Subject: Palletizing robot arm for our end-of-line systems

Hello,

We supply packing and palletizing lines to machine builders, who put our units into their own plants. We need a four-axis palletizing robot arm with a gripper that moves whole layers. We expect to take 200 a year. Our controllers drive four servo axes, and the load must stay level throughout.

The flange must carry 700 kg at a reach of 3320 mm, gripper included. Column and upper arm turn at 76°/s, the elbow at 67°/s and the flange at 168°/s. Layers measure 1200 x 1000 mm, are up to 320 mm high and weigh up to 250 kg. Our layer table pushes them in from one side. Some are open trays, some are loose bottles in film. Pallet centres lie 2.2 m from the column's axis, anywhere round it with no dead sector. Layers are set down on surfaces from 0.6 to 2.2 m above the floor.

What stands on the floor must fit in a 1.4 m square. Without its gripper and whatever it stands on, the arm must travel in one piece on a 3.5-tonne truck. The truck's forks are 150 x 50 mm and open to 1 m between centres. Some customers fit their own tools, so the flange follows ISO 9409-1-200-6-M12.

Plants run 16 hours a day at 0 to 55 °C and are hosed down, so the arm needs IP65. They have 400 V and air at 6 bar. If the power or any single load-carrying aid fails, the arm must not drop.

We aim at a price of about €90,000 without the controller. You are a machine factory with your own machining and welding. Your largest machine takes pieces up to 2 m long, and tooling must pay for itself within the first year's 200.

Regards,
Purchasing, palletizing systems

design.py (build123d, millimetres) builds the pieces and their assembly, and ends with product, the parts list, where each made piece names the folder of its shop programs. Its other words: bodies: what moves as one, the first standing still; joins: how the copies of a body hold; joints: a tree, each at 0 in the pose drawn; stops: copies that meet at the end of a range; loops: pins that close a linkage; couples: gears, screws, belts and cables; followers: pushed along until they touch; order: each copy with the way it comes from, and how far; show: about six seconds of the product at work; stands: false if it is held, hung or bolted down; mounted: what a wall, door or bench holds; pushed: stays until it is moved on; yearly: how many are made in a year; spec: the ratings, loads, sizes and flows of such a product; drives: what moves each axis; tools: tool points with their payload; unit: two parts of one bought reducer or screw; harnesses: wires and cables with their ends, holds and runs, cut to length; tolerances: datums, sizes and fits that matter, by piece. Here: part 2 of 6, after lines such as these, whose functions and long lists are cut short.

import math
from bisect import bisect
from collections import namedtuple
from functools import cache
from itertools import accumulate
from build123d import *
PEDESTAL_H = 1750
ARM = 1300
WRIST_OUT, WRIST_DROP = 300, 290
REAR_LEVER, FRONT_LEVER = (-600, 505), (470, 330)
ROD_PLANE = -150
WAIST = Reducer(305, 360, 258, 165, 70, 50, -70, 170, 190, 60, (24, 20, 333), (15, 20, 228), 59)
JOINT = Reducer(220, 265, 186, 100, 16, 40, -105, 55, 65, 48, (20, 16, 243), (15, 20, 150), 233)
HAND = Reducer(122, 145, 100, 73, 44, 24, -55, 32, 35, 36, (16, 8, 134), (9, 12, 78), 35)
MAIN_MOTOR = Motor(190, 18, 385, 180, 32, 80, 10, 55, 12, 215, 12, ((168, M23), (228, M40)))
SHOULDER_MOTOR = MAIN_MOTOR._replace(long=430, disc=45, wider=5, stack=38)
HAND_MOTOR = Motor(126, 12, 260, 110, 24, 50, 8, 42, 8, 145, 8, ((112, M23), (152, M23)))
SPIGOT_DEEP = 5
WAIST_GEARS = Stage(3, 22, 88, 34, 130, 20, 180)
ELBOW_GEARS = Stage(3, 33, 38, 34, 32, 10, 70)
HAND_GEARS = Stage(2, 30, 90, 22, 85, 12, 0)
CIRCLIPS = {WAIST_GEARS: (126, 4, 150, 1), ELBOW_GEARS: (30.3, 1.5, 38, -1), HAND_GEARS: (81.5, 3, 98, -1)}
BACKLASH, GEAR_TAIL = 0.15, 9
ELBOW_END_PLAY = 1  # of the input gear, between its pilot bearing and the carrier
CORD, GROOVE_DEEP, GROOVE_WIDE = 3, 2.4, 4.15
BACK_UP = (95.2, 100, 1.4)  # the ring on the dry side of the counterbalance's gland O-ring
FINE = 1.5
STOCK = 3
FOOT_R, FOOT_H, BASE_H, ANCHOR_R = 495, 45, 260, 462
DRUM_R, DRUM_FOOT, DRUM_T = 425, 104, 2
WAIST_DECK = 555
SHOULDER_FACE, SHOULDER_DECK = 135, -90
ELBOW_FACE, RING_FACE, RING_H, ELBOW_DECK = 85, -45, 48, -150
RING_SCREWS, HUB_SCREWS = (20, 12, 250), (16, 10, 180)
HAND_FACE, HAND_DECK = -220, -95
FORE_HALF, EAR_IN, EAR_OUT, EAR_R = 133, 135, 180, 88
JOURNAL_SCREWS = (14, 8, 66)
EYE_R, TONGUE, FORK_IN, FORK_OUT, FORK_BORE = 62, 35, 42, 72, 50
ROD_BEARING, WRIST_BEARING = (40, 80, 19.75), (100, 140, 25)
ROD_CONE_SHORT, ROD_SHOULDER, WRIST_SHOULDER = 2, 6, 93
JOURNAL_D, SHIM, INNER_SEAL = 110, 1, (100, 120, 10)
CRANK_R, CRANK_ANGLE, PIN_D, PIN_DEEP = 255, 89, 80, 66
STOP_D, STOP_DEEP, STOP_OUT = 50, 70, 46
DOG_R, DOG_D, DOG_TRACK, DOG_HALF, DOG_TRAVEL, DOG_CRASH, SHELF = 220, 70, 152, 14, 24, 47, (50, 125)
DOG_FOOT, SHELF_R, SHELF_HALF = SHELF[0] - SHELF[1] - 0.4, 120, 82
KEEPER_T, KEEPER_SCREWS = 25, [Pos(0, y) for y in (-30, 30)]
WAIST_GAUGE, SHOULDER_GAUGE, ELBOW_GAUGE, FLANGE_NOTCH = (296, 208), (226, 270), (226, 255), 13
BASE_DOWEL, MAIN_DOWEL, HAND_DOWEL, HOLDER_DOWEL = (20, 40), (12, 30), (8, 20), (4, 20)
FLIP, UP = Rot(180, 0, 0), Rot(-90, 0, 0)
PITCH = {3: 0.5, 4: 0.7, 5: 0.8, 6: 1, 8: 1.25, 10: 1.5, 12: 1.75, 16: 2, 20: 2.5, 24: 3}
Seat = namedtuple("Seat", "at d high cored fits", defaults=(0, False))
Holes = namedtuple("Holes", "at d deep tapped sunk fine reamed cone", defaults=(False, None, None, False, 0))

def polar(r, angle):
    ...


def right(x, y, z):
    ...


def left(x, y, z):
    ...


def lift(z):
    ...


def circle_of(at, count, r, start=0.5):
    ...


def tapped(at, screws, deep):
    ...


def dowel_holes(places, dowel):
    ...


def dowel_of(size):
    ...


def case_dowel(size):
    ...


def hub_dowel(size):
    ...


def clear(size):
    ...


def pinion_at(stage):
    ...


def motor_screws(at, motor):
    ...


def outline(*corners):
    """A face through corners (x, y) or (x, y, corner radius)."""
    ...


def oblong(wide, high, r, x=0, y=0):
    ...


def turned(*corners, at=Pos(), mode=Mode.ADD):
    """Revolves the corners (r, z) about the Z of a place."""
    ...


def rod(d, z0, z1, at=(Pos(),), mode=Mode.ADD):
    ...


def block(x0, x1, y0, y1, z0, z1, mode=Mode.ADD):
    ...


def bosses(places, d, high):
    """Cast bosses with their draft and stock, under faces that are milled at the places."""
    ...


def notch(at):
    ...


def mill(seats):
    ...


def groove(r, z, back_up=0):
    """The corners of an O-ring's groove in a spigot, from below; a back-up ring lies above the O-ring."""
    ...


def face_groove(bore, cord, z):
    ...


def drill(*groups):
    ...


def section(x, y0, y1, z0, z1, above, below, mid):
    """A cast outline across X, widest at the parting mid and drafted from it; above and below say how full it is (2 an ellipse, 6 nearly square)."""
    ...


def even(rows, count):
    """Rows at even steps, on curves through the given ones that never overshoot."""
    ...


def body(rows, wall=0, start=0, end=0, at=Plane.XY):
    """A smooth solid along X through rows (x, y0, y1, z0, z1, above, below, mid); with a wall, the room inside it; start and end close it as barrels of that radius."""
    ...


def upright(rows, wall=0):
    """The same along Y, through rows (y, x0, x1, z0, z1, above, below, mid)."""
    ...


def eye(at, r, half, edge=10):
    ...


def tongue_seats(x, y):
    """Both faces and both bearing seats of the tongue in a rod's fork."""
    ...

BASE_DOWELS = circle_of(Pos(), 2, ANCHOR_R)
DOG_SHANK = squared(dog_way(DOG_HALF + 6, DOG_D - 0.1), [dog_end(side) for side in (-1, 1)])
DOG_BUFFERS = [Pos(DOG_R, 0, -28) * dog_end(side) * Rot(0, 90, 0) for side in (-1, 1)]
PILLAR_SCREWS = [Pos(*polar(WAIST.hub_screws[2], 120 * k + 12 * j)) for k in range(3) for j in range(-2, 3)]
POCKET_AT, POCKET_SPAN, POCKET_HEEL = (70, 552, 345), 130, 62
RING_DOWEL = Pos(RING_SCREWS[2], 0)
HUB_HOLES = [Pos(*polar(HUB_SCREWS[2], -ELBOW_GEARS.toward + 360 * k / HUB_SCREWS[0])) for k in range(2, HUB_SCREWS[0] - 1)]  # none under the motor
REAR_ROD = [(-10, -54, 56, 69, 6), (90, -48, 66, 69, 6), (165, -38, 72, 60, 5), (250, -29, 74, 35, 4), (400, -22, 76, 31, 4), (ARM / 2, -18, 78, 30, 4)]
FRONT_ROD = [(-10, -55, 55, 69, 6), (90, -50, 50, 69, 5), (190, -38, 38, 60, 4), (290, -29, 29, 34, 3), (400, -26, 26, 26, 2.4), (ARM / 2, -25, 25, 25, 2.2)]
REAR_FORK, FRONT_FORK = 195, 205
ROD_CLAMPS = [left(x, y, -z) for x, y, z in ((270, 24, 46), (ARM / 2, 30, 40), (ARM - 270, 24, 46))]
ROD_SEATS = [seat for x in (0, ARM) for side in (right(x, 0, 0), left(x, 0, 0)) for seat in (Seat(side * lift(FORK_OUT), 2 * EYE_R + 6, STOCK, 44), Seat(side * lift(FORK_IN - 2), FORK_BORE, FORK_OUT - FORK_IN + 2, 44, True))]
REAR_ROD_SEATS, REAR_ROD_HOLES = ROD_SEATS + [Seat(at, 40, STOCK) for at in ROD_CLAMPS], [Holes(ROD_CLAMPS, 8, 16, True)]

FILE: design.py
def rod_casting(rows, fork):
    rows = rows + [(ARM - x, *rest) for x, *rest in rows[-2::-1]]
    with BuildPart() as link:
        add(Solid.make_loft([section(*row) for row in even([(x, y0, y1, -half, half, n, n, 0) for x, y0, y1, half, n in rows], 31)]))
        for at in (Rot(0, 0, 180), Pos(ARM, 0)):
            eye(at, EYE_R, FORK_OUT)
            extrude(at * (Plane.XZ * outline((80, -FORK_IN), (80, FORK_IN), (-fork, FORK_IN, FORK_IN - 2), (-fork, -FORK_IN, FORK_IN - 2))), 100, both=True, mode=Mode.SUBTRACT)
            rod(FORK_BORE - 2 * STOCK, -90, 90, [at], Mode.SUBTRACT)
    return link.part


def rear_rod_casting():
    with BuildPart() as link:
        add(rod_casting(REAR_ROD, REAR_FORK))
        bosses(ROD_CLAMPS, 30, 22)
    return link.part


def make_rear_rod():
    with BuildPart() as link:
        add(rear_rod_casting())
        mill(REAR_ROD_SEATS)
        drill(*REAR_ROD_HOLES)
    return link.part


def make_front_rod():
    with BuildPart() as link:
        add(rod_casting(FRONT_ROD, FRONT_FORK))
        mill(ROD_SEATS)
    return link.part


# Wrist housing: rows (height, half width, back, front, fullness ahead, fullness behind)
BOWL = [(y, -half, half, WRIST_OUT - back, WRIST_OUT + front, ahead, behind, WRIST_OUT) for y, half, back, front, ahead, behind in (
    (HAND_FACE - STOCK, 148, 148, 148, 2, 2), (-190, 149, 149, 153, 2, 2), (-145, 158, 178, 188, 2.05, 2.4), (-105, 167, 250, 220, 2.1, 3.6), (-65, 173, 318, 247, 2.2, 6),
    (0, 179, 345, 281, 2.25, 7), (70, 184, 345, 305, 2.3, 7), (150, 188, 330, 320, 2.4, 7), (230, 190, 310, 312, 2.5, 7), (330, 186, 300, 262, 2.6, 7))]
BOWL_PLANE = Plane((0, 0, 0), (0, 1, 0), (1, 0, 0))
BOWL_WALL = 22
EAR_RIB = (190, -172, 62), (14, -52, 156)  # from the neck to each ear
HORN = [(130, 420, 540, -150, -125, 3, 3, -138), (200, 350, 570, -181, -124, 4, 4, -150), (270, 385, 555, -181, -121, 5, 5, -150), (340, 418, 524, -180, -120, 5, 5, -150)]
HAND_AT = Pos(WRIST_OUT, HAND_FACE, 0) * UP * FLIP
HAND_MOTOR_AT = Pos(WRIST_OUT + pinion_at(HAND_GEARS)[0], HAND_DECK, 0) * UP * Rot(0, 0, 90)
EARS = [right(0, 0, EAR_OUT), left(0, 0, -EAR_OUT)]
BRACKET_AT, BRACKET_SCREWS, BRACKET_T = left(150, 18, -184), [Pos(0, y) for y in (34, 60)], 6
WRIST_CLAMPS = [right(150, -36, 184), *[BRACKET_AT * at for at in BRACKET_SCREWS]]
WRIST_PLUGS = [Pos(WRIST_OUT - 40, HAND_DECK + STOCK, z) * UP for z in (-72, 72)]
HOLDER_AT, HOLDER_T = right(WRIST_OUT, -197, 152), 12
HOLDER_SCREWS, HOLDER_DOWELS = [Pos(x, 5) for x in (-10, 10)], [Pos(x, -8) for x in (-11, 11)]
HOLDER_GAUGE = Pos(0, HAND_FACE - HAND.face - FLANGE_NOTCH - HOLDER_AT.position.Y)
UNION_AT, UNION_FOOT = Pos(WRIST_OUT, HAND_DECK + STOCK, 0) * UP, Pos(0, -62)
# The centre gear stands on the reducer's carrier; a face under the deck leaves it 0.5 of end play
HAND_WHEEL = HAND_FACE - HAND_DECK + HAND_MOTOR.reach - HAND_GEARS.wide
GEAR_FACE = Seat(HAND_AT * lift(HAND_WHEEL - GEAR_TAIL - 0.3), 112, 7, 76)
WRIST_SEATS = [Seat(HAND_AT, 310, STOCK, 238), Seat(HAND_AT * lift(-58), 2 * HAND.body, 58, 238, True), GEAR_FACE,
               Seat(HAND_MOTOR_AT, 172, STOCK + 12, 72), Seat(HAND_MOTOR_AT * lift(-SPIGOT_DEEP), HAND_MOTOR.spigot, SPIGOT_DEEP, 72, True), Seat(Pos(WRIST_OUT, HAND_DECK - 12, 0) * UP, 90, 12 + STOCK, 76, True),
               *[seat for at in EARS for seat in (Seat(at, 2 * EAR_R + 4, STOCK + 3, 104), Seat(at * lift(EAR_IN - EAR_OUT - STOCK - 1), JOURNAL_D, EAR_OUT - EAR_IN + STOCK + 1, 104, True))],
               *tongue_seats(*FRONT_LEVER), *[Seat(at, 40, STOCK) for at in WRIST_CLAMPS], Seat(HOLDER_AT, 58, STOCK + 1)]
WRIST_HOLES = [tapped(HAND_AT, HAND.case_screws, 19), *[tapped(at, JOURNAL_SCREWS, 20) for at in EARS], Holes(motor_screws(HAND_MOTOR_AT, HAND_MOTOR), 8, 16, True),
               Holes(WRIST_CLAMPS, 8, 16, True), Holes(WRIST_PLUGS, 16, 26, True, fine=FINE), Holes([HOLDER_AT * at for at in HOLDER_SCREWS] + [UNION_AT * UNION_FOOT], 6, 15, True),
               dowel_holes([HAND_AT * case_dowel(HAND)], HAND_DOWEL), dowel_holes([HOLDER_AT * at for at in HOLDER_DOWELS], HOLDER_DOWEL)]


@cache
def wrist_casting():
    rims = [(-230, ((-120, 40), (20, 82), (180, 152), (330, 238), (450, 300), (720, 215))), (0, ((-120, 40), (20, 78), (180, 118), (330, 170), (450, 205), (720, 175))),
            (230, ((-120, 40), (20, 78), (180, 104), (330, 134), (450, 160), (720, 160)))]
    with BuildPart() as wrist:
        add(body(BOWL, at=BOWL_PLANE))
        for side in (-1, 1):
            neck, ear = (Vector(x, y, side * z) for x, y, z in EAR_RIB)
            extrude(Plane(neck, (ear - neck).cross(Vector(0, 1, 0)), ear - neck) * outline(*oblong(30, 60, 14)), (ear - neck).length)
        inside = [(HAND_DECK + STOCK, -130, 130, 60, 512, 2.6, 4, WRIST_OUT), *[(y, y0 + BOWL_WALL + 8, y1 - BOWL_WALL - 8, -20, x1 - BOWL_WALL, *rest) for y, y0, y1, x0, x1, *rest in BOWL[5:-1]], (350, -156, 156, -20, 530, 2.6, 7, WRIST_OUT)]
        add(body(inside, at=BOWL_PLANE), mode=Mode.SUBTRACT)
        tops = [Wire([Edge.make_spline([Vector(*p, z) for p in rim], parameters=list(range(len(rim)))), *Wire.make_polygon([(*rim[-1], z), (720, 420, z), (-120, 420, z), (*rim[0], z)], close=False).edges()]) for z, rim in rims]
        add(Solid.make_loft(tops), mode=Mode.SUBTRACT)
        add(upright(HORN))
        eye(Pos(*FRONT_LEVER, ROD_PLANE) * Rot(0, 0, 90), EYE_R, TONGUE)
        for at in EARS:
            turned((0, -60), (EAR_R + 3, -60), (EAR_R, STOCK, 8), (0, STOCK), at=at * Rot(0, 0, 180))
        extrude(outline((-140, -97), (102, -97, 96), (102, 30), (190, 170), (-140, 170)), EAR_IN + 3, both=True, mode=Mode.SUBTRACT)
        extrude(Plane.XY.offset(-90) * outline((158, 12, 8), (300, -4, 200), (388, 18, 50), (428, 140, 14), (320, 108, 300), (158, 42, 10)), -130, mode=Mode.SUBTRACT)
        extrude(Plane.XY.offset(90) * outline((180, -10, 16), (380, -10, 30), (410, 96, 20), (180, 56, 16)), 130, mode=Mode.SUBTRACT)
        bosses(WRIST_CLAMPS, 30, 24)
        bosses([HOLDER_AT], 40, 12)
        rod(104, -200, 200, mode=Mode.SUBTRACT)
        # gear room
        turned((0, 20), (HAND.body - STOCK, 20), (HAND.body - STOCK, -58), (140, -74, 8), (142, -100, 8), (38, -100), (38, -140), (0, -140), at=HAND_AT, mode=Mode.SUBTRACT)
        rod(72, -66, 10, [HAND_MOTOR_AT], Mode.SUBTRACT)
        rod(70, -220, -80, [Pos(*FRONT_LEVER)], Mode.SUBTRACT)
    return wrist.part


def make_wrist_housing():
    with BuildPart() as wrist:
        add(wrist_casting())
        mill(WRIST_SEATS)
        drill(*WRIST_HOLES)
    return wrist.part


# Standard parts
@cache
def make_cap_screw(d, long):
    head, key = {3: (5.5, 2.5), 4: (7, 3), 5: (8.5, 4), 6: (10, 5), 8: (13, 6), 10: (16, 8), 12: (18, 10), 16: (24, 14), 20: (30, 17)}[d]
    with BuildPart() as screw:
        turned((0, -long), (d / 2, -long), (d / 2, 0), (head / 2, 0), (head / 2, 0.9 * d), (head / 2 - d / 10, d), (0, d))
        with BuildSketch(Plane.XY.offset(d)):
            RegularPolygon(key / 2, 6, major_radius=False)
        extrude(amount=-0.55 * d, mode=Mode.SUBTRACT)
    return screw.part


@cache
def make_button_screw(d, long):
    head, high, key = {5: (9.5, 2.75, 3), 6: (10.5, 3.3, 4)}[d]
    with BuildPart() as screw:
        turned((0, -long), (d / 2, -long), (d / 2, 0), (head / 2, 0), (head / 2, high, 0.8 * high), (0, high))
        with BuildSketch(Plane.XY.offset(high)):
            RegularPolygon(key / 2, 6, major_radius=False)
        extrude(amount=-0.6 * high, mode=Mode.SUBTRACT)
    return screw.part


@cache
def make_sunk_screw(d, long, head=0):
    """A set screw, or with a head a countersunk screw."""
    r, rim = d / 2, max(head, d) / 2
    with BuildPart() as screw:
        turned((0, -long), (0.8 * r, -long), (r, 0.2 * r - long), *[(r, r - rim)] * (head > 0), (rim, 0), (0, 0))
        with BuildSketch():
            RegularPolygon(d / 4 + (head > 0), 6, major_radius=False)
        extrude(amount=-0.4 * d, mode=Mode.SUBTRACT)
    return screw.part


@cache
def make_o_ring(bore, cord=CORD):
    with BuildPart() as ring:
        Torus((bore + cord) / 2, cord / 2)
    return ring.part


def make_circlip(bore, thick, d):
    with BuildPart() as clip:
        add(make_ring(bore, d, thick))
        block(-d, 0, -bore / 16, bore / 16, 0, thick, Mode.SUBTRACT)
    return clip.part


@cache
def make_hexagon(d, long, flats, high, bore=0):
    """A bolt, plug or gland: a thread under a hexagon head."""
    with BuildPart() as bolt:
        with BuildSketch():
            RegularPolygon(flats / 2, 6, major_radius=False)
        extrude(amount=high)
        turned((0, 0), (0.6 * flats, 0), (0.6 * flats, high - 0.07 * flats), (0.48 * flats, high), (0, high), mode=Mode.INTERSECT)
        rod(d, -long, high / 2)
        if bore:
            rod(bore, -long, high, mode=Mode.SUBTRACT)
    return bolt.part


@cache
def make_diamond_pin(d, long):
    """Its lower half is pressed in. The upper half bears on two lands only, and is relieved along X, toward the spigot or round dowel that centres the joint."""
    r, land = d / 2, d / 8
    with BuildPart() as pin:
        turned((0, 0), (r - 0.4, 0), (r, 1), (r, long / 2), (r - 0.03, long / 2), (r - 0.03, long - 2), (r - 0.6, long), (0, long))
        for side in (Pos(), Rot(0, 0, 180)):
            extrude(side * lift(long / 2) * outline((land, -r), (d, -r), (d, r), (land, r), (0.7 * r, 0)), long / 2, mode=Mode.SUBTRACT)
    return pin.part


@cache
def make_ring(bore, d, wide):
    with BuildPart() as ring:
        rod(d, 0, wide)
        if bore:
            rod(bore, 0, wide, mode=Mode.SUBTRACT)
    return ring.part


@cache
def make_lip_seal(bore, d, wide):
    r, rim = bore / 2, d / 2
    with BuildPart() as seal:
        turned((r, 0), (r + 3, 0), (r + 4, 0.6 * wide), (rim - 3, 0.6 * wide), (rim - 3, 0), (rim, 0), (rim, wide), (r + 1, wide), (r, 0.3 * wide))
    return seal.part


@cache
def make_bearing_cup(bore, d, wide):
    deep = (d - bore) / 2
    with BuildPart() as cup:
        turned((d / 2 - 0.34 * deep, 0), (d / 2, 0), (d / 2, 0.8 * wide), (d / 2 - 0.34 * deep + 0.16 * wide, 0.8 * wide))
    return cup.part


@cache
def make_bearing_cone(bore, d, wide, small=0):
    """With its rollers. Where its small face is level with the cup's back, the rim of their cage stands out past both."""
    deep, r = (d - bore) / 2, bore / 2
    race, roller = d / 2 - 0.34 * deep - 0.04, 0.4 * deep
    with BuildPart() as cone:
        turned((r, small), (race - roller + 0.4 + 0.2 * small, small), (race - roller + 0.4 + 0.18 * wide, 0.9 * wide), (r + 0.5 * deep, 0.9 * wide), (r + 0.5 * deep, wide), (r, wide))
        if not small:
            turned(*oblong(2, 6, 0, race - roller / 2, 1.5))
        count = int(5 * (race - roller / 2) / roller)
        rod(roller, 0.1 * wide, 0.76 * wide, [Rot(0, 0, 360 * (k + 0.5) / count) * Pos(race, 0) * Rot(0, math.degrees(math.atan(0.2)), 0) * Pos(-roller / 2, 0) for k in range(count)])
    return cone.part


@cache
def make_outer_ring(bore, d, wide):
    pitch, ball = (d + bore) / 4, min(0.28 * (d - bore), 0.7 * wide)
    with BuildPart() as ring:
        add(make_ring(2 * pitch + 0.6 * ball, d, wide))
        with Locations((0, 0, wide / 2)):
            Torus(pitch, ball / 2 + 0.04, mode=Mode.SUBTRACT)
    return ring.part


@cache
def make_inner_ring(bore, d, wide):
    pitch, ball = (d + bore) / 4, min(0.28 * (d - bore), 0.7 * wide)
    with BuildPart() as ring:
        add(make_ring(bore, 2 * pitch + 0.6 * ball - 0.2, wide))
        chamfer(ring.edges().filter_by(GeomType.CIRCLE).sort_by(SortBy.RADIUS)[:2], min(wide / 15, 2.1))
        with Locations((0, 0, wide / 2)):
            Torus(pitch, ball / 2 - 0.1)
    return ring.part


def make_twin_ring(bore, d, wide, inner):
    """A ring of a two-row cylindrical roller bearing; each row of rollers is one ring with the inner one"""
    pitch, roller, play = (d + bore) / 4, 0.26 * (d - bore), 0 if inner else 0.08
    with BuildPart() as ring:
        add(make_ring(bore, 2 * pitch + 3.8, wide) if inner else make_ring(2 * pitch + 4, d, wide))
        chamfer(ring.edges().filter_by(GeomType.CIRCLE).group_by(SortBy.RADIUS)[0 if inner else -1], 1)
        for z in (0.28 * wide, 0.72 * wide):
            turned(*oblong(roller + play, 0.3 * wide + play, 0, pitch, z), mode=Mode.ADD if inner else Mode.SUBTRACT)
    return ring.part


CLAMP_RISE = {6: 18, 12: 22, 19: 28, 23: 32, 29: 32, 30: 96, 40: 56}


def clamp_stud(bore):
    return 6 if bore < 20 else 8


@cache
def make_hose_clamp(bore):
    """A two-screw pipe clamp on a stud; the hose runs along X."""
    rise, r = CLAMP_RISE[bore], bore / 2
    across = Pos(0, 0, rise) * Rot(0, 90, 0)
    with BuildPart() as clamp:
        rod(bore + 10, -12, 12, [across])
        block(-10, 10, -r - 18, r + 18, rise - 4, rise + 4)
        rod(9, rise - 8, rise + 9, [Pos(0, y) for y in (-r - 12, r + 12)])
        rod(16, 0, rise - r)
        rod(clamp_stud(bore), -clamp_stud(bore), 0)
        rod(bore, -13, 13, [across], Mode.SUBTRACT)
    return clamp.part


@cache
def make_gauge_cartridge(reach):
    """Its sprung pin stands clear until the zeroing probe pushes it in."""
    with BuildPart() as cartridge:
        add(make_hexagon(16, 12, 22, 30))
        rod(10, 18 - reach, 0)
        turned((0, -reach), (2, 2 - reach), (2, 0), (0, 0))
    return cartridge.part


@cache
def make_grease_nipple():
    with BuildPart() as nipple:
        add(make_hexagon(6, 6, 7, 3))
        turned((0, 3), (2.2, 3), (2.2, 6), (3.25, 7.5), (2.2, 10), (0, 10))
    return nipple.part


@cache
def make_buffer(d, long, wall):
    """A tube on a foot with a stud, closed by its nose."""
    r, bore = d / 2, d / 2 - wall
    with BuildPart() as buffer:
        turned((0, -14), (5, -14), (5, 0), (r, 0), (r, long, 3), (3, long), (3, long - 6), (bore, long - 6), (bore, 4), (0, 4))
    return buffer.part


# Cycloidal reducers, drawn from their seat toward the output
CASE_RING, CARRIER_RING = -8, 411
WAIST_LUG, WAIST_DRAIN = left(-DOG_R, 0, WAIST.back), left(130, 0, WAIST.back)
WAIST_SOCKET, PILLAR_SINK, HAND_DRAIN = (56, 64), (33, 21), Pos(*polar(HAND.hub_screws[2], 40))
CASE_TAPS = tapped(FLIP, WAIST.case_screws, WAIST.thick)


def levels(size):
    """Where the rear disc, the crank gears, the front disc and the output flange begin; a disc's thickness; a main bearing's width and outside."""
    long = size.face - size.back
    return *(round(size.back + share * long) for share in (0.27, 0.425, 0.525, 0.67)), round(0.135 * long), round(0.17 * long), 2 * round(size.hub + 0.1 * size.body)


def main_bearing(size):
    return 2 * size.hub, levels(size)[6], levels(size)[5]


def cranks(size):
    return circle_of(Pos(), 3, size.crank)


def pillars(size, grown):
    r, half = size.hub_screws[2], 22 if size is WAIST else 10
    with BuildSketch() as sketch:
        for middle in (0, 120, 240):
            SlotArc(Edge.make_three_point_arc(*[polar(r, middle + angle) for angle in (-half, 0, half)]), round(0.15 * size.body) + 2 * grown)
    return sketch.sketch


@cache
def make_reducer_case(size):
    rear, _, _, flange, _, _, seat = levels(size)
    ring = size.hub + round(0.05 * size.body)
    with BuildPart() as case:
        turned((seat / 2, size.back), (size.body - 1, size.back), (size.body - 0.02, size.back + 3), (size.body - 0.02, 0), (size.flange, 0), (size.flange, size.thick, 2), (size.body, size.thick), (size.body, size.front),
               (seat / 2, size.front), (seat / 2, flange), (ring, flange), (ring, rear - 1), (seat / 2, rear - 1))
        turned(*groove(size.body, CASE_RING), mode=Mode.SUBTRACT)
        rod(round(0.044 * size.body), rear, flange - 1, circle_of(Pos(), size.pins, ring))
        drill(CASE_TAPS if size is WAIST else Holes(circle_of(lift(size.thick), size.case_screws[0], size.case_screws[2]), clear(size.case_screws[1]), size.thick))
        drill(dowel_holes([FLIP * case_dowel(size)], dowel_of(size)))
        if size is WAIST:
            notch(Rot(0, 0, 180) * Pos(*polar(*WAIST_GAUGE), size.front))
        if size is JOINT:
            notch(Rot(0, 0, 90) * Pos(*polar(*SHOULDER_GAUGE), size.thick))
    return case.part


def carrier_taps(size):
    return tapped(lift(size.face), size.hub_screws, 38 if size is JOINT else 17)


WAIST_TAP, HAND_TAP = Holes([WAIST_DRAIN], 16, 16, True, fine=FINE), Holes([lift(HAND.face) * HAND_DRAIN], 10, 11, True, fine=1)


@cache
def make_reducer_carrier(size):
    rear, _, _, flange, _, _, _ = levels(size)
    with BuildPart() as carrier:
        rod(2 * size.hub - 0.04, size.back, rear - 1)
        rod(2 * size.hub - 0.04, flange, size.face)
        extrude(lift(rear - 1) * pillars(size, 0), flange - rear + 1, dir=(0, 0, 1))
        rod(round(0.16 * size.body), rear - 12, flange + 4, cranks(size), Mode.SUBTRACT)
        if size is JOINT:
            rod(ELBOW_GEARS.bore + 0.15, size.back, flange + 12, mode=Mode.SUBTRACT)
        else:
            tube, journal = (WAIST_TUBE, WAIST_GEARS.bore) if size is WAIST else (HAND_TUBE, 2 * size.sun)
            rod(tube, size.back, size.face, mode=Mode.SUBTRACT)
            rod(journal + 0.15, *((rear, size.face) if size is WAIST else (size.back, rear)), mode=Mode.SUBTRACT)
        drill(Holes([left(0, 0, size.back) * at for at in PILLAR_SCREWS], 22, size.face - size.back, sunk=PILLAR_SINK) if size is WAIST else carrier_taps(size))
        if size is WAIST:
            face_groove(CARRIER_RING, CORD, size.face)
            drill(WAIST_TAP, Holes([WAIST_DRAIN], 12, rear - size.back), Holes([WAIST_LUG], *WAIST_SOCKET))
        if size is HAND:
            drill(HAND_TAP, Holes(HAND_TAP.at, 8, size.face - flange))
        drill(dowel_holes([lift(size.face) * hub_dowel(size)], dowel_of(size)))
    return carrier.part


@cache
def make_cycloid_disc(size):
    tip = size.hub + round(0.05 * size.body) - round(0.044 * size.body) / 2 - 0.4
    lobe, step = 0.02 * size.body, 90 / (size.pins - 1)
    with BuildPart() as disc:
        with BuildSketch():
            with BuildLine():
                for k in range(0, 4 * (size.pins - 1), 2):
                    ThreePointArc(polar(tip - lobe / 2, k * step), polar(tip - lobe * (k % 4 > 0), (k + 1) * step), polar(tip - lobe / 2, (k + 2) * step))
            make_face()
        extrude(amount=levels(size)[4])
        extrude(pillars(size, 3), 60, both=True, mode=Mode.SUBTRACT)
        rod(round(0.26 * size.body), 0, 60, cranks(size), Mode.SUBTRACT)
        rod(2 * size.sun + 3, 0, 60, mode=Mode.SUBTRACT)
    return disc.part


@cache
def make_crankshaft(size):
    rear, gear, front, flange, disc, _, _ = levels(size)
    with BuildPart() as crank:
        rod(round(0.16 * size.body), rear - 12, flange + 4)
        rod(round(0.26 * size.body), 0, disc, [lift(rear), lift(front)])
        rod(2 * (size.crank - size.sun) - 1, gear, front - 2)
    return crank.part


def key(bore, wide, z0, z1, mode=Mode.ADD):
    """A key, or the keyway of its hub."""
    block(0, bore / 2 + (3.3 if mode == Mode.SUBTRACT else 3), -wide / 2, wide / 2, z0, z1, mode)


WHEEL_SEATS = {WAIST_GEARS: WAIST_DECK - MAIN_MOTOR.reach - BASE_H, ELBOW_GEARS: ELBOW_DECK + MAIN_MOTOR.reach - ELBOW_FACE - ELBOW_GEARS.wide, HAND_GEARS: HAND_WHEEL}


def circlip_at(stage):
    return lift(WHEEL_SEATS[stage] + stage.wide) if CIRCLIPS[stage][3] > 0 else left(0, 0, WHEEL_SEATS[stage])


@cache
def make_input_gear(size, stage=None):
    rear, gear, front, flange, _, _, _ = levels(size)
    with BuildPart() as shaft:
        rod(2 * size.sun, gear, front - 2)
        if size is HAND:  # its journal is as large as its teeth, so it slides into the carrier with the wheel already on it
            rod(2 * size.sun + 0.05, size.back - 2, gear)
            chamfer(shaft.edges().filter_by(GeomType.CIRCLE).sort_by(Axis.Z)[-1], 1)
        if stage is None:
            mouth = SHOULDER_DECK - SHOULDER_FACE + 12
            rod(30, mouth, gear)
            rod(MAIN_MOTOR.hub, mouth, size.back - 5)
            chamfer(shaft.edges().filter_by(GeomType.CIRCLE).group_by(SortBy.RADIUS)[-1], 2)
            rod(clear(MAIN_MOTOR.tip), mouth, front, mode=Mode.SUBTRACT)
            rod(MAIN_MOTOR.shaft, mouth, mouth + 68, mode=Mode.SUBTRACT)
            key(MAIN_MOTOR.shaft, MAIN_MOTOR.key, mouth, mouth + 68, Mode.SUBTRACT)
        else:
            seat, (neck, thick, _, _) = WHEEL_SEATS[stage], CIRCLIPS[stage]
            rod(stage.bore + 0.05, *{WAIST: (rear - 0.8, seat + stage.wide + 11), JOINT: (seat - GEAR_TAIL, flange + 12 - ELBOW_END_PLAY), HAND: (seat - GEAR_TAIL, flange - 0.2)}[size])
            rod(stage.bore + 8, -stage.wide - 6, -stage.wide, [circlip_at(stage)])
            add(circlip_at(stage) * make_ring(neck, stage.bore + 2, thick + 0.15), mode=Mode.SUBTRACT)
            key(stage.bore, stage.key, seat + 2, seat + stage.wide - 2)
            if size is JOINT:
                rod(25.01, seat - 24, seat)
            else:
                rod((WAIST_TUBE if size is WAIST else HAND_TUBE) + 2, -300, 300, mode=Mode.SUBTRACT)
    return shaft.part


# Servomotors, drawn from their flange toward the back
SPIGOT_FACE = lift(1 - SPIGOT_DEEP)


def motor_frame(size):
    """Radius of the bore; where the stator begins and ends; where the brake and the resolver begin."""
    front, back, brake, resolver = (round(share * (size.long - size.disc)) for share in (0.11, 0.62, 0.72, 0.86))
    return round(0.41 * size.square), front, back, brake, resolver + size.disc


def motor_room(size):
    """The same round a stronger stator, whose rear bearing sets the brake and the resolver back."""
    bore, front, back, brake, resolver = motor_frame(size)
    setback = max(back + size.stack + 22 - brake, 0)
    return bore + size.wider, front, back + size.stack, brake + setback, resolver + setback


def brake_d(size):
    return 1.6 * motor_frame(size)[0]


def shaft_seal(size):
    """Bore, outside and width of the lip seal in the spigot of a motor whose pinion runs in oil"""
    return size.shaft + 8, size.shaft + 23, 7


def socket_places(size):
    return [Pos(size.square / 2 - 4, 0, z) * Rot(0, 90, 0) for z, _ in size.sockets]


@cache
def make_motor_housing(size):
    bore, front, back, brake, _ = motor_room(size)
    flat, seam = size.square / 2 - 4, motor_frame(size)[3]
    with BuildPart() as housing:
        with BuildSketch():
            Rectangle(size.square, size.square)
            Circle(size.circle / 2 + size.screw + 2, mode=Mode.INTERSECT)
        extrude(amount=size.thick)
        with BuildSketch():
            Rectangle(2 * flat, 2 * flat)
            Rectangle(2 * flat + 8, 2 * flat + 8, rotation=45, mode=Mode.INTERSECT)
        extrude(amount=0.8 * size.long)
        turned((0, 0), (flat - 4, 0), (flat - 6, size.long - 4, 14), (flat / 3, size.long - 4), (flat / 3 - 2, size.long), (0, size.long))
        for z in (front, seam):
            turned((flat - 2, z - 2), (size.square, z - 2), (size.square, z + 2), (flat - 2, z + 2), mode=Mode.SUBTRACT)
        with Locations(*[Rot(0, 0, angle) * Pos(flat, y * flat, (front + seam) / 2) for angle in (90, 180, 270) for y in (-0.24, 0, 0.24)]):
            Box(8, flat / 9, seam - front - 24, mode=Mode.SUBTRACT)
        face_groove(size.spigot + 1, 2, 0)
        rod(size.spigot - 0.02, 1 - SPIGOT_DEEP, 0)
        rod(2 * bore, front - 8, back + 6, mode=Mode.SUBTRACT)
        rod(brake_d(size), brake, size.long - 12, mode=Mode.SUBTRACT)
        rod(size.shaft + 8.1, -10, brake, mode=Mode.SUBTRACT)
        rod(2 * size.shaft + 8, 0, 16, motor_bearings(size), Mode.SUBTRACT)
        if size is not SHOULDER_MOTOR:  # A2's seal sits in the column
            _, d, wide = shaft_seal(size)
            rod(d, 0, wide, [SPIGOT_FACE], Mode.SUBTRACT)
        drill(Holes(motor_screws(lift(size.thick), size), clear(size.screw), size.thick), Holes(socket_places(size), 20, 7))
    return housing.part


def motor_bearings(size):
    _, front, back, _, _ = motor_room(size)
    return [lift(front - 24), lift(back + 6)]


@cache
def make_motor_stator(size):
    bore, front, back, _, _ = motor_room(size)
    gap = round(0.66 * bore)
    with BuildPart() as stator:
        turned((gap + 4, front, 4), (bore - 4, front, 4), (bore - 4, front + 18), (bore, front + 18), (bore, back - 18), (bore - 4, back - 18), (bore - 4, back, 4), (gap + 4, back, 4),
               (gap + 4, back - 18), (gap, back - 18), (gap, front + 18), (gap + 4, front + 18))
    return stator.part


def make_motor_ring(size, share, disc=0):
    """The brake or the resolver."""
    return make_ring(size.shaft + 9, brake_d(size), round(share * (size.long - size.disc)) + disc)


def shaft_tap(size):
    return Holes([left(0, 0, -size.reach)], size.tip, 2 * size.tip + 2, True)


@cache
def make_motor_key(size):
    long = size.reach - 10
    with BuildPart() as feather:
        with BuildSketch(Plane((size.shaft / 2 + 3, 0, 3 - size.reach + long / 2), (0, 0, 1), (1, 0, 0))):
            SlotOverall(long, size.key)
        extrude(amount=-size.key / 2 - 3)
    return feather.part


@cache
def make_motor_rotor(size):
    bore, front, back, _, _ = motor_room(size)
    with BuildPart() as rotor:
        rod(size.shaft, -size.reach, 0)
        rod(size.shaft + 8, -SPIGOT_DEEP, size.long - 12.2)
        rod(2 * round(0.66 * bore) - 2, front + 18, back - 18)
        if size.wider:  # holes in the core keep its inertia down
            rod(20, front, back, circle_of(Pos(), 8, 33), Mode.SUBTRACT)
        add(make_motor_key(size), mode=Mode.SUBTRACT)
        drill(shaft_tap(size))
    return rotor.part


@cache
def make_motor_socket(size):
    r, mouth = size.d / 2 + 2.5, [lift(size.rise) * Rot(0, 90, 0)]
    with BuildPart() as socket:
        turned((0, -6), (10, -6), (10, 0), (r + 2, 0), (r + 2, 5), (r, 6), (r, size.rise + r + 3, 5), (0, size.rise + r + 3))
        rod(size.d, 0, size.reach, mouth)
        rod(size.d - 4, size.reach - 12, size.reach, mouth, Mode.SUBTRACT)
        rod(size.d - 8, size.reach - 12, size.reach - 1, mouth)
    return socket.part

@cache
def make_gear(module, teeth, wide, bore, key_wide, hub=0, long=0):
    pitch = module * teeth / 2
    base, root, tip = pitch * math.cos(math.radians(20)), pitch - 1.25 * module, pitch + module

    def half(r):
        roll = math.acos(min(base / r, 1))
        return math.degrees((math.pi * module / 2 - BACKLASH) / (2 * pitch) + math.tan(math.radians(20)) - math.radians(20) - math.tan(roll) + roll)

    radii = [max(base, root) + (tip - max(base, root)) * share for share in (0, 0.42, 1)]
    edges = []
    for middle in (360 * k / teeth for k in range(teeth)):
        for side in (-1, 1):
            edges.append(Edge.make_three_point_arc(*[polar(r, middle + side * half(r)) for r in radii]))
            if base > root:
                edges.append(Edge.make_line(polar(root, middle + side * half(root)), polar(base, middle + side * half(base))))
        edges += [Edge.make_three_point_arc(*[polar(tip, middle + side * half(tip)) for side in (-1, 0, 1)]), Edge.make_line(polar(root, middle + half(root)), polar(root, middle + 360 / teeth - half(root)))]
    with BuildPart() as gear:
        extrude(Face(Wire(edges)), wide, dir=(0, 0, 1))
        if hub:
            rod(hub, wide, long)
        rod(bore, 0, long or wide, mode=Mode.SUBTRACT)
        chamfer(gear.edges().filter_by(GeomType.CIRCLE).filter_by(lambda edge: edge.is_closed and not (hub and abs(edge.center().Z - wide) < 1)), 1)
        key(bore, key_wide, 0, long or wide, Mode.SUBTRACT)
    return gear.part


def make_pinion(stage, motor):
    return make_gear(stage.module, stage.pinion, stage.wide, motor.shaft, motor.key, motor.hub, motor.reach - SPIGOT_DEEP)


def make_wheel(stage):
    return make_gear(stage.module, stage.wheel, stage.wide, stage.bore, stage.key)


# The coupler's crossed roller ring, drawn outward from the forearm
RING_RACE, RING_SEALS = 200, (455, 338)


def make_slewing_outer():
    with BuildPart() as ring:
        turned((RING_RACE, -3), (JOINT.body - 0.02, -3), (JOINT.body - 0.02, 0), (280, 0), (280, RING_H - 6, 8), (RING_RACE + 12, RING_H - 6), (RING_RACE + 12, RING_H - 14), (RING_RACE, RING_H - 14),
               (RING_RACE, 29), (RING_RACE + 11, 18), (RING_RACE, 7))
        face_groove(RING_SEALS[0], CORD, 0)
        drill(Holes(circle_of(lift(RING_H - 6), RING_SCREWS[0], RING_SCREWS[2]), 13.5, RING_H, sunk=(20, 7)), dowel_holes([FLIP * RING_DOWEL], MAIN_DOWEL))
        notch(Pos(*polar(ELBOW_GAUGE[0], -ELBOW_GAUGE[1]), RING_H - 6))
    return ring.part


RING_TAPS = Holes([lift(RING_H) * at for at in HUB_HOLES], 10, 23, True)


def make_slewing_inner():
    race = RING_RACE - 0.08
    with BuildPart() as ring:
        turned((163, 2), (race, 2), (race, 7), (race + 11, 18), (race, 29), (race, RING_H), (167.98, RING_H), (167.98, RING_H + 3), (163, RING_H + 3))
        face_groove(RING_SEALS[1], CORD, RING_H)
        drill(RING_TAPS)
    return ring.part


# Turned pieces: outside and bore as (radius, z) from the lower end up; holes; the radius in a shoulder's corner, by its z
Round = namedtuple("Round", "outside bore holes fillets", defaults=((), (), {}))
WAIST_TUBE, HAND_TUBE, HAND_TUBE_L = 100, 70, 190
TOOL_D, TOOL_CIRCLE, TOOL_H = 250, 100, WRIST_DROP + HAND_FACE - HAND.face  # tool face to ISO 9409-1-200-6-M12
TOOL_SCREWS, TOOL_DOWEL = circle_of(Pos(), 6, TOOL_CIRCLE), Pos(TOOL_CIRCLE, 0)
TOOL_NOTCH = Pos(0, -TOOL_D / 2, FLANGE_NOTCH) * UP * FLIP
CONE_BACK, SPACER_HALF = FORK_OUT - ROD_SHOULDER - ROD_BEARING[2], ROD_SHOULDER + ROD_CONE_SHORT
JOURNAL_STEP = EAR_OUT - WRIST_SHOULDER - WRIST_BEARING[2] - SHIM
CYLINDER_BORE, CYLINDER_D, ROD_D, BARREL_L, ROD_L, NECK = 100, 140, 55, 460, 442, 95
BOTTOM_T, PISTON_L, ROD_SOCKET, GLAND_IN = 20, 46, 10, 25
GLAND_SCREWS, MANIFOLD_Z, OIL_WAY, SADDLE_Z = (8, 10, 60), BARREL_L - 72, 40, 40
PORT, VENT = MANIFOLD_Z + OIL_WAY, Pos(0, 0.1 - CYLINDER_D / 2, 14) * UP * FLIP
RING_GROOVES = {"Waist cable tube": 340, "Wrist cable tube": 12, "Balancer gland": -10, "Balancer rod": 5}


def plain(d, z0, z1, edge=1):
    """A cylinder with chamfered ends; a negative edge opens a bore."""
    return [(d / 2 - edge, z0), (d / 2, z0 + abs(edge)), (d / 2, z1 - abs(edge)), (d / 2 - edge, z1)]


ROUNDS = {
    "Waist cable tube": Round([(53, -8), (55, -6), (55, 0), (50.04, 0), (50.04, 34), (49.9, 36), *groove(49.9, RING_GROOVES["Waist cable tube"]), (49.9, 368), (49, 370)], plain(88, -8, 370, -2)),
    "Wrist cable tube": Round([(39, -5), (40.03, -4), (40.03, 0), (34.98, 0), *groove(34.98, RING_GROOVES["Wrist cable tube"]), (34.98, HAND_TUBE_L - 3), (34, HAND_TUBE_L)], plain(60, -5, HAND_TUBE_L, -2)),
    "Tool flange": Round(plain(TOOL_D, -2, TOOL_H, 2), [(HAND.hub + 0.5, -2), (HAND.hub, -1.5), (HAND.hub, 0), (40, 0), (40, 5), (30, 5), (30, TOOL_H - 8), (62.5, TOOL_H - 8), (62.5, TOOL_H - 1), (63.5, TOOL_H)],
                         [Holes(circle_of(lift(TOOL_H), HAND.hub_screws[0], HAND.hub_screws[2]), 13.5, TOOL_H, sunk=(20, 14)),
                          Holes([lift(TOOL_H) * at for at in TOOL_SCREWS], 12, 23, True), Holes([lift(TOOL_H) * TOOL_DOWEL], 12, TOOL_H + 5, reamed=True),
                          Holes([lift(TOOL_H) * HAND_DRAIN], 12, TOOL_H + 1), dowel_holes([FLIP * hub_dowel(HAND)], HAND_DOWEL)]),
    # The wrist stays level, so the load stands still on its cones: the journals slide into them (100 f6) with bearing retainer, and their screws preload them through the shims
    "Wrist journal": Round([(77, -12), (80, -9), (80, 0), (54.98, 0), (54.98, JOURNAL_STEP - 2), (54.3, JOURNAL_STEP), (49.98, JOURNAL_STEP), (49.98, JOURNAL_STEP + 38), (48.5, JOURNAL_STEP + 42)],
                           plain(82, -12, JOURNAL_STEP + 42, -2), [Holes(circle_of(left(0, 0, -12), JOURNAL_SCREWS[0], JOURNAL_SCREWS[2]), 9, 12)]),
    "Rod pin": Round([(34, -5), (36, -3), (36, 0), (25.02, 0), (25.02, CONE_BACK - 1), (24.2, CONE_BACK), (20.01, CONE_BACK), (20.01, 2 * FORK_OUT - 7), (17.5, 2 * FORK_OUT - 2)],
                     holes=[Holes([lift(2 * FORK_OUT - 2)], 12, 25, True)]),
    "Rod pin cap": Round(plain(72, 0, 6), plain(13.5, 0, 6, 0)[1:3]),
    "Seal sleeve": Round(plain(FORK_BORE - 0.03, 0, CONE_BACK + 1, 0.8), plain(ROD_BEARING[0], 0, CONE_BACK + 1, -0.5)),
    "Cone spacer": Round([(24.5, -SPACER_HALF), (25, 0.5 - SPACER_HALF), (25, -4), (33, -4), (33.5, -3.5), (33.5, 3.5), (33, 4), (25, 4), (25, SPACER_HALF - 0.5), (24.5, SPACER_HALF)], plain(40.2, -SPACER_HALF, SPACER_HALF, -1)),
    "Stop pin": Round(plain(STOP_D + 0.08, -STOP_DEEP, STOP_OUT, 2)),
    "Waist stop pin": Round([(27, 1 - WAIST_SOCKET[1]), (28.03, 3 - WAIST_SOCKET[1]), (28.03, 0), (29.5, 0), (30, 0.5), (30, 41), (33, 41), (33, 44), (32, 45)]),
    "Stop dog": Round([(73.5, DOG_FOOT), (74, DOG_FOOT + 0.5), (74, 17), (73, 18), (30, 18), (30, 59), (28, 61)], fillets={18: 4}),
    "Centring ring": Round(plain(124.9, 0, 15.8), plain(105, 0, 15.8, -2)),
    "Crank pin cap": Round(plain(80, 0, 9), [(8.75, 0), (8.75, 0.95), (16.8, 9)]),
    "Balancer pin": Round([(39, -PIN_DEEP), (40.04, 3 - PIN_DEEP), (40.04, 28), (39, 29), (29.99, 29), (29.99, 73), (29, 74)], holes=[Holes([lift(74), left(0, 0, -PIN_DEEP)], 16, 30, True)], fillets={29: 1}),
    "Balancer cap": Round(plain(80, 0, 8), plain(17.5, 0, 8, 0)[1:3]),
    "Balancer barrel": Round([(63.9, 0), (69.9, 6), (69.9, BARREL_L - 1), (68.9, BARREL_L)], plain(CYLINDER_BORE, 0, BARREL_L, -2),
                             [tapped(lift(BARREL_L), GLAND_SCREWS, 20), Holes([Pos(0, CYLINDER_D / 2, PORT) * UP], 14, 22), Holes([VENT], 8, 23, True)]),
    "Balancer bottom": Round([(62, -BOTTOM_T), (69, 7 - BOTTOM_T), (69, 0), (49.9, 0), (49.9, 2), (49, 3)]),
    "Balancer gland": Round([(49, -GLAND_IN), (49.97, 2 - GLAND_IN), *groove(49.97, RING_GROOVES["Balancer gland"], BACK_UP[2]), (49.97, 0), (70, 0), (70, 17), (69, 18)],
                            [(28.5, -GLAND_IN), (27.55, 1 - GLAND_IN), (27.55, -20), (32.5, -20), (32.5, -8), (27.55, -8), (27.55, 13), (32.5, 13), (32.5, 18)],
                            [Holes(circle_of(lift(18), GLAND_SCREWS[0], GLAND_SCREWS[2]), 11, 18)]),
    "Balancer piston": Round([(49, 0), (49.95, 1), (49.95, 17), (44, 17), (44, 29), (49.95, 29), (49.95, PISTON_L - 1), (49, PISTON_L)],
                             [(17, 0), (17, 20), (11, 20), (11, PISTON_L - ROD_SOCKET), (27.52, PISTON_L - ROD_SOCKET), (27.52, PISTON_L - 1), (28.5, PISTON_L)]),
    "Balancer rod": Round([(27, 0), (27.5, 0.5), *groove(ROD_D / 2, RING_GROOVES["Balancer rod"]), (27.5, ROD_L - 10), (17.5, ROD_L)], holes=[Holes([FLIP], 20, 38, True)]),
}


@cache
def make_round(name):
    outside, bore, holes, fillets = ROUNDS[name]
    with BuildPart() as piece:
        turned(*outside, *(bore or [(0, outside[0][1]), (0, outside[-1][1])])[::-1])
        for z, r in fillets.items():
            fillet(piece.edges().filter_by(GeomType.CIRCLE).filter_by_position(Axis.Z, z - 0.1, z + 0.1).sort_by(SortBy.RADIUS)[0], r)
        drill(*holes)
    return piece.part


def make_tool_flange():
    with BuildPart() as flange:
        add(make_round("Tool flange"))
        notch(TOOL_NOTCH)
    return flange.part


DOG_HOLES = [Holes([left(0, 0, DOG_FOOT) * at for at in KEEPER_SCREWS], 20, 29, True), Holes(DOG_BUFFERS, 10, 17, True)]


def make_stop_dog():
    waste = outline(*oblong(200, 200, 0)) - Pos(DOG_R, 0) * DOG_SHANK
    with BuildPart() as dog:
        add(make_round("Stop dog"))
        extrude(waste, 80, dir=(0, 0, -1), mode=Mode.SUBTRACT)
        drill(*DOG_HOLES)
    return dog.part


# Flat pieces: thickness, outline, windows (outlines, or x, y and diameter), drilled holes, milled seats and circlip grooves
Plate = namedtuple("Plate", "thick corners windows holes seats grooves", defaults=((), (), (), ()))


def mirrored(*half):
    """An outline from its right half."""
    return [*half, *[(-x, *rest) for x, *rest in half[::-1]]]


def rounds(places, d):
    return [(at.position.X, at.position.Y, d) for at in places]


def slots(places, d, start, end, angle=0):
    """Slots whose screws go from start to end along the angle."""
    return [[(*tuple((Pos(at.position) * Rot(0, 0, angle) * Pos(x, y)).position)[:2], r) for x, y, r in oblong(end - start + d, d, d / 2 - 0.5, (start + end) / 2)] for at in places]


def through(places, size, thick, fine=None):
    return Holes([lift(thick) * at for at in places], size, thick + 2 * PITCH[size], True, fine=fine)


def reamed_through(places, dowel, thick):
    return Holes([lift(thick) * at for at in places], dowel[0], thick + 3, reamed=True)


# Pedestal
PEDESTAL_W, TUBE, BRACE, TUBE_WALL, TOP_T, FOOT_T, LOW_RAIL = 1080, 100, 80, 6, 23, 20, 170
SKIM = 2  # the robot's seat is faced into the top after welding
BRACE_ANGLE, BRACE_GAP = 58.5, 80
LEG_L, RAIL_L = PEDESTAL_H - TOP_T - FOOT_T, PEDESTAL_W - 2 * TUBE
HIGH_RAIL = PEDESTAL_H - TOP_T - TUBE / 2
BRACE_L = ((HIGH_RAIL - LOW_RAIL - TUBE) / 2 - BRACE_GAP) / math.sin(math.radians(BRACE_ANGLE))
DRUM_TOP, DRUM_NOTCH = BASE_H + WAIST.front, (246, 158)
DRUM_ENDS = round(math.degrees(math.asin(DRUM_NOTCH[0] / 2 / DRUM_R))), 0.2, 179.8
POCKET, POCKET_T = (200, 80, 660), 25
POCKET_CLAMP, POCKET_DROP = Pos(-50, POCKET[1] / 2, POCKET_SPAN) * UP, 72
# A lifting fork presses the plate's ears on their pads and pulls on the lower screws, which go in through the tube; a gusset stands on each side of each ear's bolt
HEEL_SCREWS, HEEL_SINK = [Pos(x, -POCKET_HEEL, POCKET_T) for x in (-POCKET_SPAN, POCKET_SPAN)], (25, 11)
GUSSET_T, GUSSET_X = 12, [x + k * 32 for x in (-POCKET_SPAN, POCKET_SPAN) for k in (-1, 1)]
POCKET_HOLES = [Holes([POCKET_CLAMP], 8, TUBE_WALL + 3, True),
                Holes([Pos(-POCKET[0] / 2, POCKET_DROP - POCKET_HEEL, at.position.X) * Rot(0, -90, 0) for at in HEEL_SCREWS], HEEL_SINK[0], POCKET[0] + 10)]

# Boxes: length, width, depth
CONNECTOR_BOX, CONVERTER_BOX, BOX_WALL, BOX_DRAFT = (260, 190, 190), (210, 196, 62), 6, 1.5
LID_T, GASKET_T, GASKET_GAP = 6, 3, 2  # closed-cell EPDM, squeezed down to a spacer at each screw
HATCH = (160, 160)  # the inlets are wired through it, and their plate stays on the box
HATCH_AT = Pos(CONNECTOR_BOX[0] / 2 + 4, 0, 98) * Rot(0, 90, 0)
BOARD, BOARD_X, BOARD_Z = (110, 150), -28, BOX_WALL + 15
BOARD_SCREWS = [Pos(x, y) for x in (-48, 42) for y in (-51.5, 51.5)]
GLAND_Y, GLAND_Z = (-62.5, -37.5, -12.5, 12.5, 37.5, 62.5), 28
GLANDS = [Pos(CONVERTER_BOX[0] / 2, y, CONVERTER_BOX[2]) * Rot(0, 90 + BOX_DRAFT, 0) * Pos(CONVERTER_BOX[2] - GLAND_Z, 0) for y in GLAND_Y]
LID_MOTORS, LID_ROUNDS = Pos(0, 5), [Pos(x, -52) for x in (-57, -19, 19, 57)]
INLET_SCREWS = [Pos(x, y) for x in (-51.5, 51.5) for y in (-16, 16)]  # housing size 16 B
STANDOFF_TAP = Holes([lift(BOARD_Z - BOX_WALL)], 3, 6, True)


def lid_screws(box):
    return [Pos(x, y) for x, y in oblong(box[0] - 24, box[1] - 24, 0)]


def gasket(box):
    x, y = box[0] / 2 - BOX_WALL, box[1] / 2 - BOX_WALL
    return Plate(GASKET_T, oblong(*box[:2], 14), [*rounds(lid_screws(box), 10), mirrored((x - 24, -y), (x, 24 - y), (x, y - 24), (x - 24, y))])


# Layer gripper, from the tool face: X across, Y along the rollers' travel
HALF_W, HALF_D, SIDE_T, BEAM_W, ADAPTER_T, DECK_T = 740, 720, 8, 430, 25, 6
SHAFT_Y, DRIVE_Z, LOW_Z, PINION_Z, FLOOR_Z, SHAFT_D = -679.3, -256.5, -682, -698, -610, 25
# The floor is two curtains of rollers in side chains. They part in the middle, and run round a bend and up the end faces between the guides.
FLOOR_TRAVEL, ROLLER_D, ROLLER_PITCH, ROLLERS, ROLLER_END, AXLE = 500, 40, 50, 12, 690, 11
ROLLER_Y = [ROLLER_PITCH * (k + 0.5) for k in range(ROLLERS)]
BEND_R, TRACK_D, TRACK_HALF, LINK_PIN, LINK_T = 50, 28, 14.2, 18, 4
GUIDE_T, GUIDE_W, GUIDE_TOP, RISER_Y = 20, 20, -100, ROLLER_Y[-1] + BEND_R
# The track rollers' flanges run against the guides' faces, with this play at each side for the welded frame's and the rollers' tolerances; the pins end twice as far from the side plates
END_PLAY, TRACK_FLANGE = 2, (34, 2)
# A steel ledge lies under the level stretch of each outer guide and carries the layer: its ends, its top and height, its screws
LEDGE_ENDS, LEDGE_Z, LEDGE_H = (32, 582), -642, 12
LEDGE_SCREWS = [Pos(y, LEDGE_Z - LEDGE_H / 2) for y in range(50, 551, 100)]
# At each side one pinion drives both curtains, by a rack above it and one below it
RACK_R, RACK_H, RACK_W, RACK_X, RACK_ENDS, RACK_SCREWS, DRIVER_T = 24, 18, 20, 714, (-515, 85), (45, 73), 6
RACK_SCREW_R, PAD_Z, PAD_SCREWS = RACK_R + 10, PINION_Z - RACK_R - RACK_H - 0.2, [Pos(y, -GUIDE_W / 2) for y in (-20, 20)]
SPROCKET_R, UPRIGHT_CHAIN_X, LEVEL_CHAIN_X = 30.5, 694, 674
SHAFTS = {"drive shaft": Pos(SHAFT_Y, DRIVE_Z), "low shaft": Pos(SHAFT_Y, LOW_Z)}
LEVEL_SPAN = Vector(-SHAFT_Y, PINION_Z - LOW_Z)
# The low shaft's bearings are clamped in slots, and a jack screw pushes each away from both other shafts in the ratio of the spans: that takes up a whole pitch of both its chains
TAKE_UP, TAKE_UP_ANGLE, UNIT_BOSS = (-14, 2), 32, 56
JACK_BLOCK, JACK_AT, JACK_H, JACK_SCREWS = (12, 44, 22), Pos(44, 0), 12, [Pos(0, y) for y in (-15, 15)]
STUB_AT, FLOOR_SWITCHES = Pos(0, PINION_Z), [Pos(y, PINION_Z + RACK_SCREW_R) for y in (RACK_ENDS[0] + 8, RACK_ENDS[1] + FLOOR_TRAVEL - 8)]
UNIT_SCREWS, GEARMOTOR_SCREWS = [Pos(0, -37.5), Pos(0, 37.5)], [Pos(x, y) for x, y in oblong(44, 88, 0)]
# A layer of 1200 x 1000, up to 320 high, is pushed in over the sill and under the raised gate, up to the sprung stop plate. The gate comes down behind it, and the centring plates close to 1192.
# The gate's bevel draws in a layer that lies up to 18 too far back and presses it on the stop plate, which gives 12 from a pocket of 996. For other layers the front bar is set in its slots, 20 either way.
FRONT_BAR, SILL, BAR_SET = Pos(-542, -545), Pos(684, FLOOR_Z + ROLLER_D / 2 - 10) * Rot(0, 0, 90), 20
TIE_BAR, TIE_SCREWS = (20, 60), [Pos(0, y) for y in (-17, 17)]
STOP_SPRING, STOP_SPRING_X, STOP_PLATE = (25, 30), (-450, -150, 150, 450), (1170, 80, 6)
GATE_AT, GATE_ROD, GATE_BAR, GATE_LUG_X, GATE_LUG_T = Pos(535, -335), (30, 4), (30, 60, 1000), 480, 20
GATE_BAR_AT, GATE_BEVEL, GATE_SCREWS, GATE_SINK = Pos(-20, -50), (18, 30), (18, -8), (11, 17)
# Guided rodless air cylinders: bores across the body, bore, stroke; length, width and height of the body and of the table; the table's screws. All are drawn at mid-stroke.
Slide = namedtuple("Slide", "bores bore stroke body table screws")
CENTRING = Slide((-24, 24), 40, 80, (230, 104, 48), (140, 100, 66), [Pos(x, y) for x, y in oblong(80, 70, 0)])
LIFTING = Slide((0,), 25, 320, (460, 56, 32), (110, 56, 50), [Pos(x, y) for x, y in oblong(80, 32, 0)])
SLIDE_X, SLIDE_Z, PLATE_OUT, ARM_Y, HEAD_T = 620, -123, 22, 150, 20
GATE_HALF = HALF_W - LIFTING.table[2] - SIDE_T
# Posts on the beam brace the side plates across the gripper, and ribs are screwed between its webs
POST_SIZE, POST_Z, POST_SCREWS = (15, 540, 50), -295, (-250, -90, 70)
POSTS = [Pos(k * (BEAM_W + POST_SIZE[0]) / 2, POST_Z) for k in (-1, 1)]
RIB_T, RIB_X, RIB_SCREWS, ADAPTER_SCREWS = 12, range(-675, 676, 225), (-48, -94), (-170, -100, -18, 18, 100, 170)
BEAM_SCREWS = [Pos(y, z) for y in (-160, 0, 160) for z in (-52, -94)]
SIDE_CLAMPS, GATE_CLAMP = [Pos(-250, -100), Pos(-490, -240), Pos(578, -250)], Pos(390, -45)
DECK_CLAMPS, TERMINAL_SCREWS = [Pos(-180, 0), Pos(-115, -170), Pos(290, -170), Pos(-115, 170), Pos(345, 170)], [Pos(-570, y) for y in (-115, 115)]


def slide_screws(slide):
    return [Pos(x, y) for x, y in oblong(slide.body[0] - 30, slide.body[1] + 18, 0)]


def track(out):
    """The rollers' way from its top round the bend, so far outside their centres."""
    return [(RISER_Y + out, GUIDE_TOP), (RISER_Y + out, FLOOR_Z - out, BEND_R + out)]


def guide_screws(out):
    return [Pos(y, FLOOR_Z - out) for y in range(40, 561, 130)] + [Pos(RISER_Y + out, z) for z in (-540, -350, -140)]


def both_ends(places):
    return [Pos(k * at.position.X, at.position.Y) for k in (-1, 1) for at in places]


OUTER_SCREWS, INNER_SCREWS = guide_screws(23), guide_screws(-24)
GUIDE_FOOT = PINION_Z + RACK_R + RACK_H + 0.2

# The accumulators' place beside the barrel and the ports of the manifold
VESSEL_X, VESSEL_Y, VESSEL_D, VESSEL_L, LINER, SADDLE_T = 90, 170, 168, 450, 3, 20
MANIFOLD_HALF, MANIFOLD_TOP, SADDLE_HALF, SPOT_FACE = 124, 206, 202, (32, 2)
# Filler, bleeder and gauge: ports to ISO 9974-1, M16x1.5, each with a milled face for its sealing ring
FILLER = Pos(0, MANIFOLD_TOP - SPOT_FACE[1], OIL_WAY) * UP
BLEEDER, GAUGE = (Pos(k * (MANIFOLD_HALF - SPOT_FACE[1]), VESSEL_Y, OIL_WAY) * Rot(0, 90 * k, 0) for k in (1, -1))
VESSEL_PORTS, SWITCH_PORT = [left(x, VESSEL_Y, 1) for x in (-VESSEL_X, VESSEL_X)], left(0, 104, 1)
CRADLES = rounds(VESSEL_PORTS, VESSEL_D + 2 * LINER - 1)
SADDLE_SCREWS, SADDLE_CLAMP = [Pos(k * (SADDLE_HALF - 11), VESSEL_Y, SADDLE_T / 2) * UP for k in (-1, 1)], Pos(-86, 12, SADDLE_T / 2) * Rot(0, -90, 0)


def balancer_eye(bearing, r, tight, clip):
    """The bearing is pressed against a shoulder and kept by a circlip (groove, thickness)."""
    d = bearing[1]
    return Plate(60, [(-r, -r, r - 1), (48, -r, r - 1), (NECK, -34), (NECK, 34), (48, r, r - 1), (-r, r, r - 1)], [(0, 0, d - 10)], seats=[Seat(lift(7), d - tight, 53, d - 10, True)],
                 grooves=[Seat(lift(53), clip[0], clip[1] + 0.15)])


PLATES = {
    "Pedestal top": Plate(TOP_T + SKIM, oblong(PEDESTAL_W, PEDESTAL_W, 12), [(0, 0, 720)], [through(circle_of(Pos(), 8, ANCHOR_R), 24, TOP_T), reamed_through(BASE_DOWELS, BASE_DOWEL, TOP_T)],
                          [Seat(lift(TOP_T), 2 * FOOT_R + 10, SKIM, 720)]),
    "Pedestal foot": Plate(FOOT_T, oblong(260, 260, 16), [(x, y, 26) for x, y in ((95, 95), (-95, 95), (95, -95), (0, 0))]),
    "Drum top": Plate(DRUM_T, 2 * DRUM_R, [(0, 0, 604), oblong(1000, 1000, 0, 0, -498.5)]),
    "Dog keeper": Plate(KEEPER_T, oblong(110, 140, 25), rounds(KEEPER_SCREWS, 22)),
    "Pocket plate": Plate(POCKET_T, mirrored((185, -100, 10), (185, 34, 30), (80, 34, 20), (55, -20, 20)), [(x, 0, 22) for x in (-POCKET_SPAN, POCKET_SPAN)], [Holes(HEEL_SCREWS, 17.5, POCKET_T, sunk=HEEL_SINK)]),
    "Pocket gusset": Plate(GUSSET_T, [(0, 0), (185, 0), (185, 12, 8), (30, 60, 30), (0, 60)]),
    "Connector lid": Plate(LID_T, oblong(*CONNECTOR_BOX[:2], 14), [*rounds(lid_screws(CONNECTOR_BOX), 5.5), oblong(83, 37, 3, 0, LID_MOTORS.position.Y), *rounds(LID_ROUNDS, 20.4),
                                                                 *rounds([LID_MOTORS * at for at in INLET_SCREWS], 4.5)]),
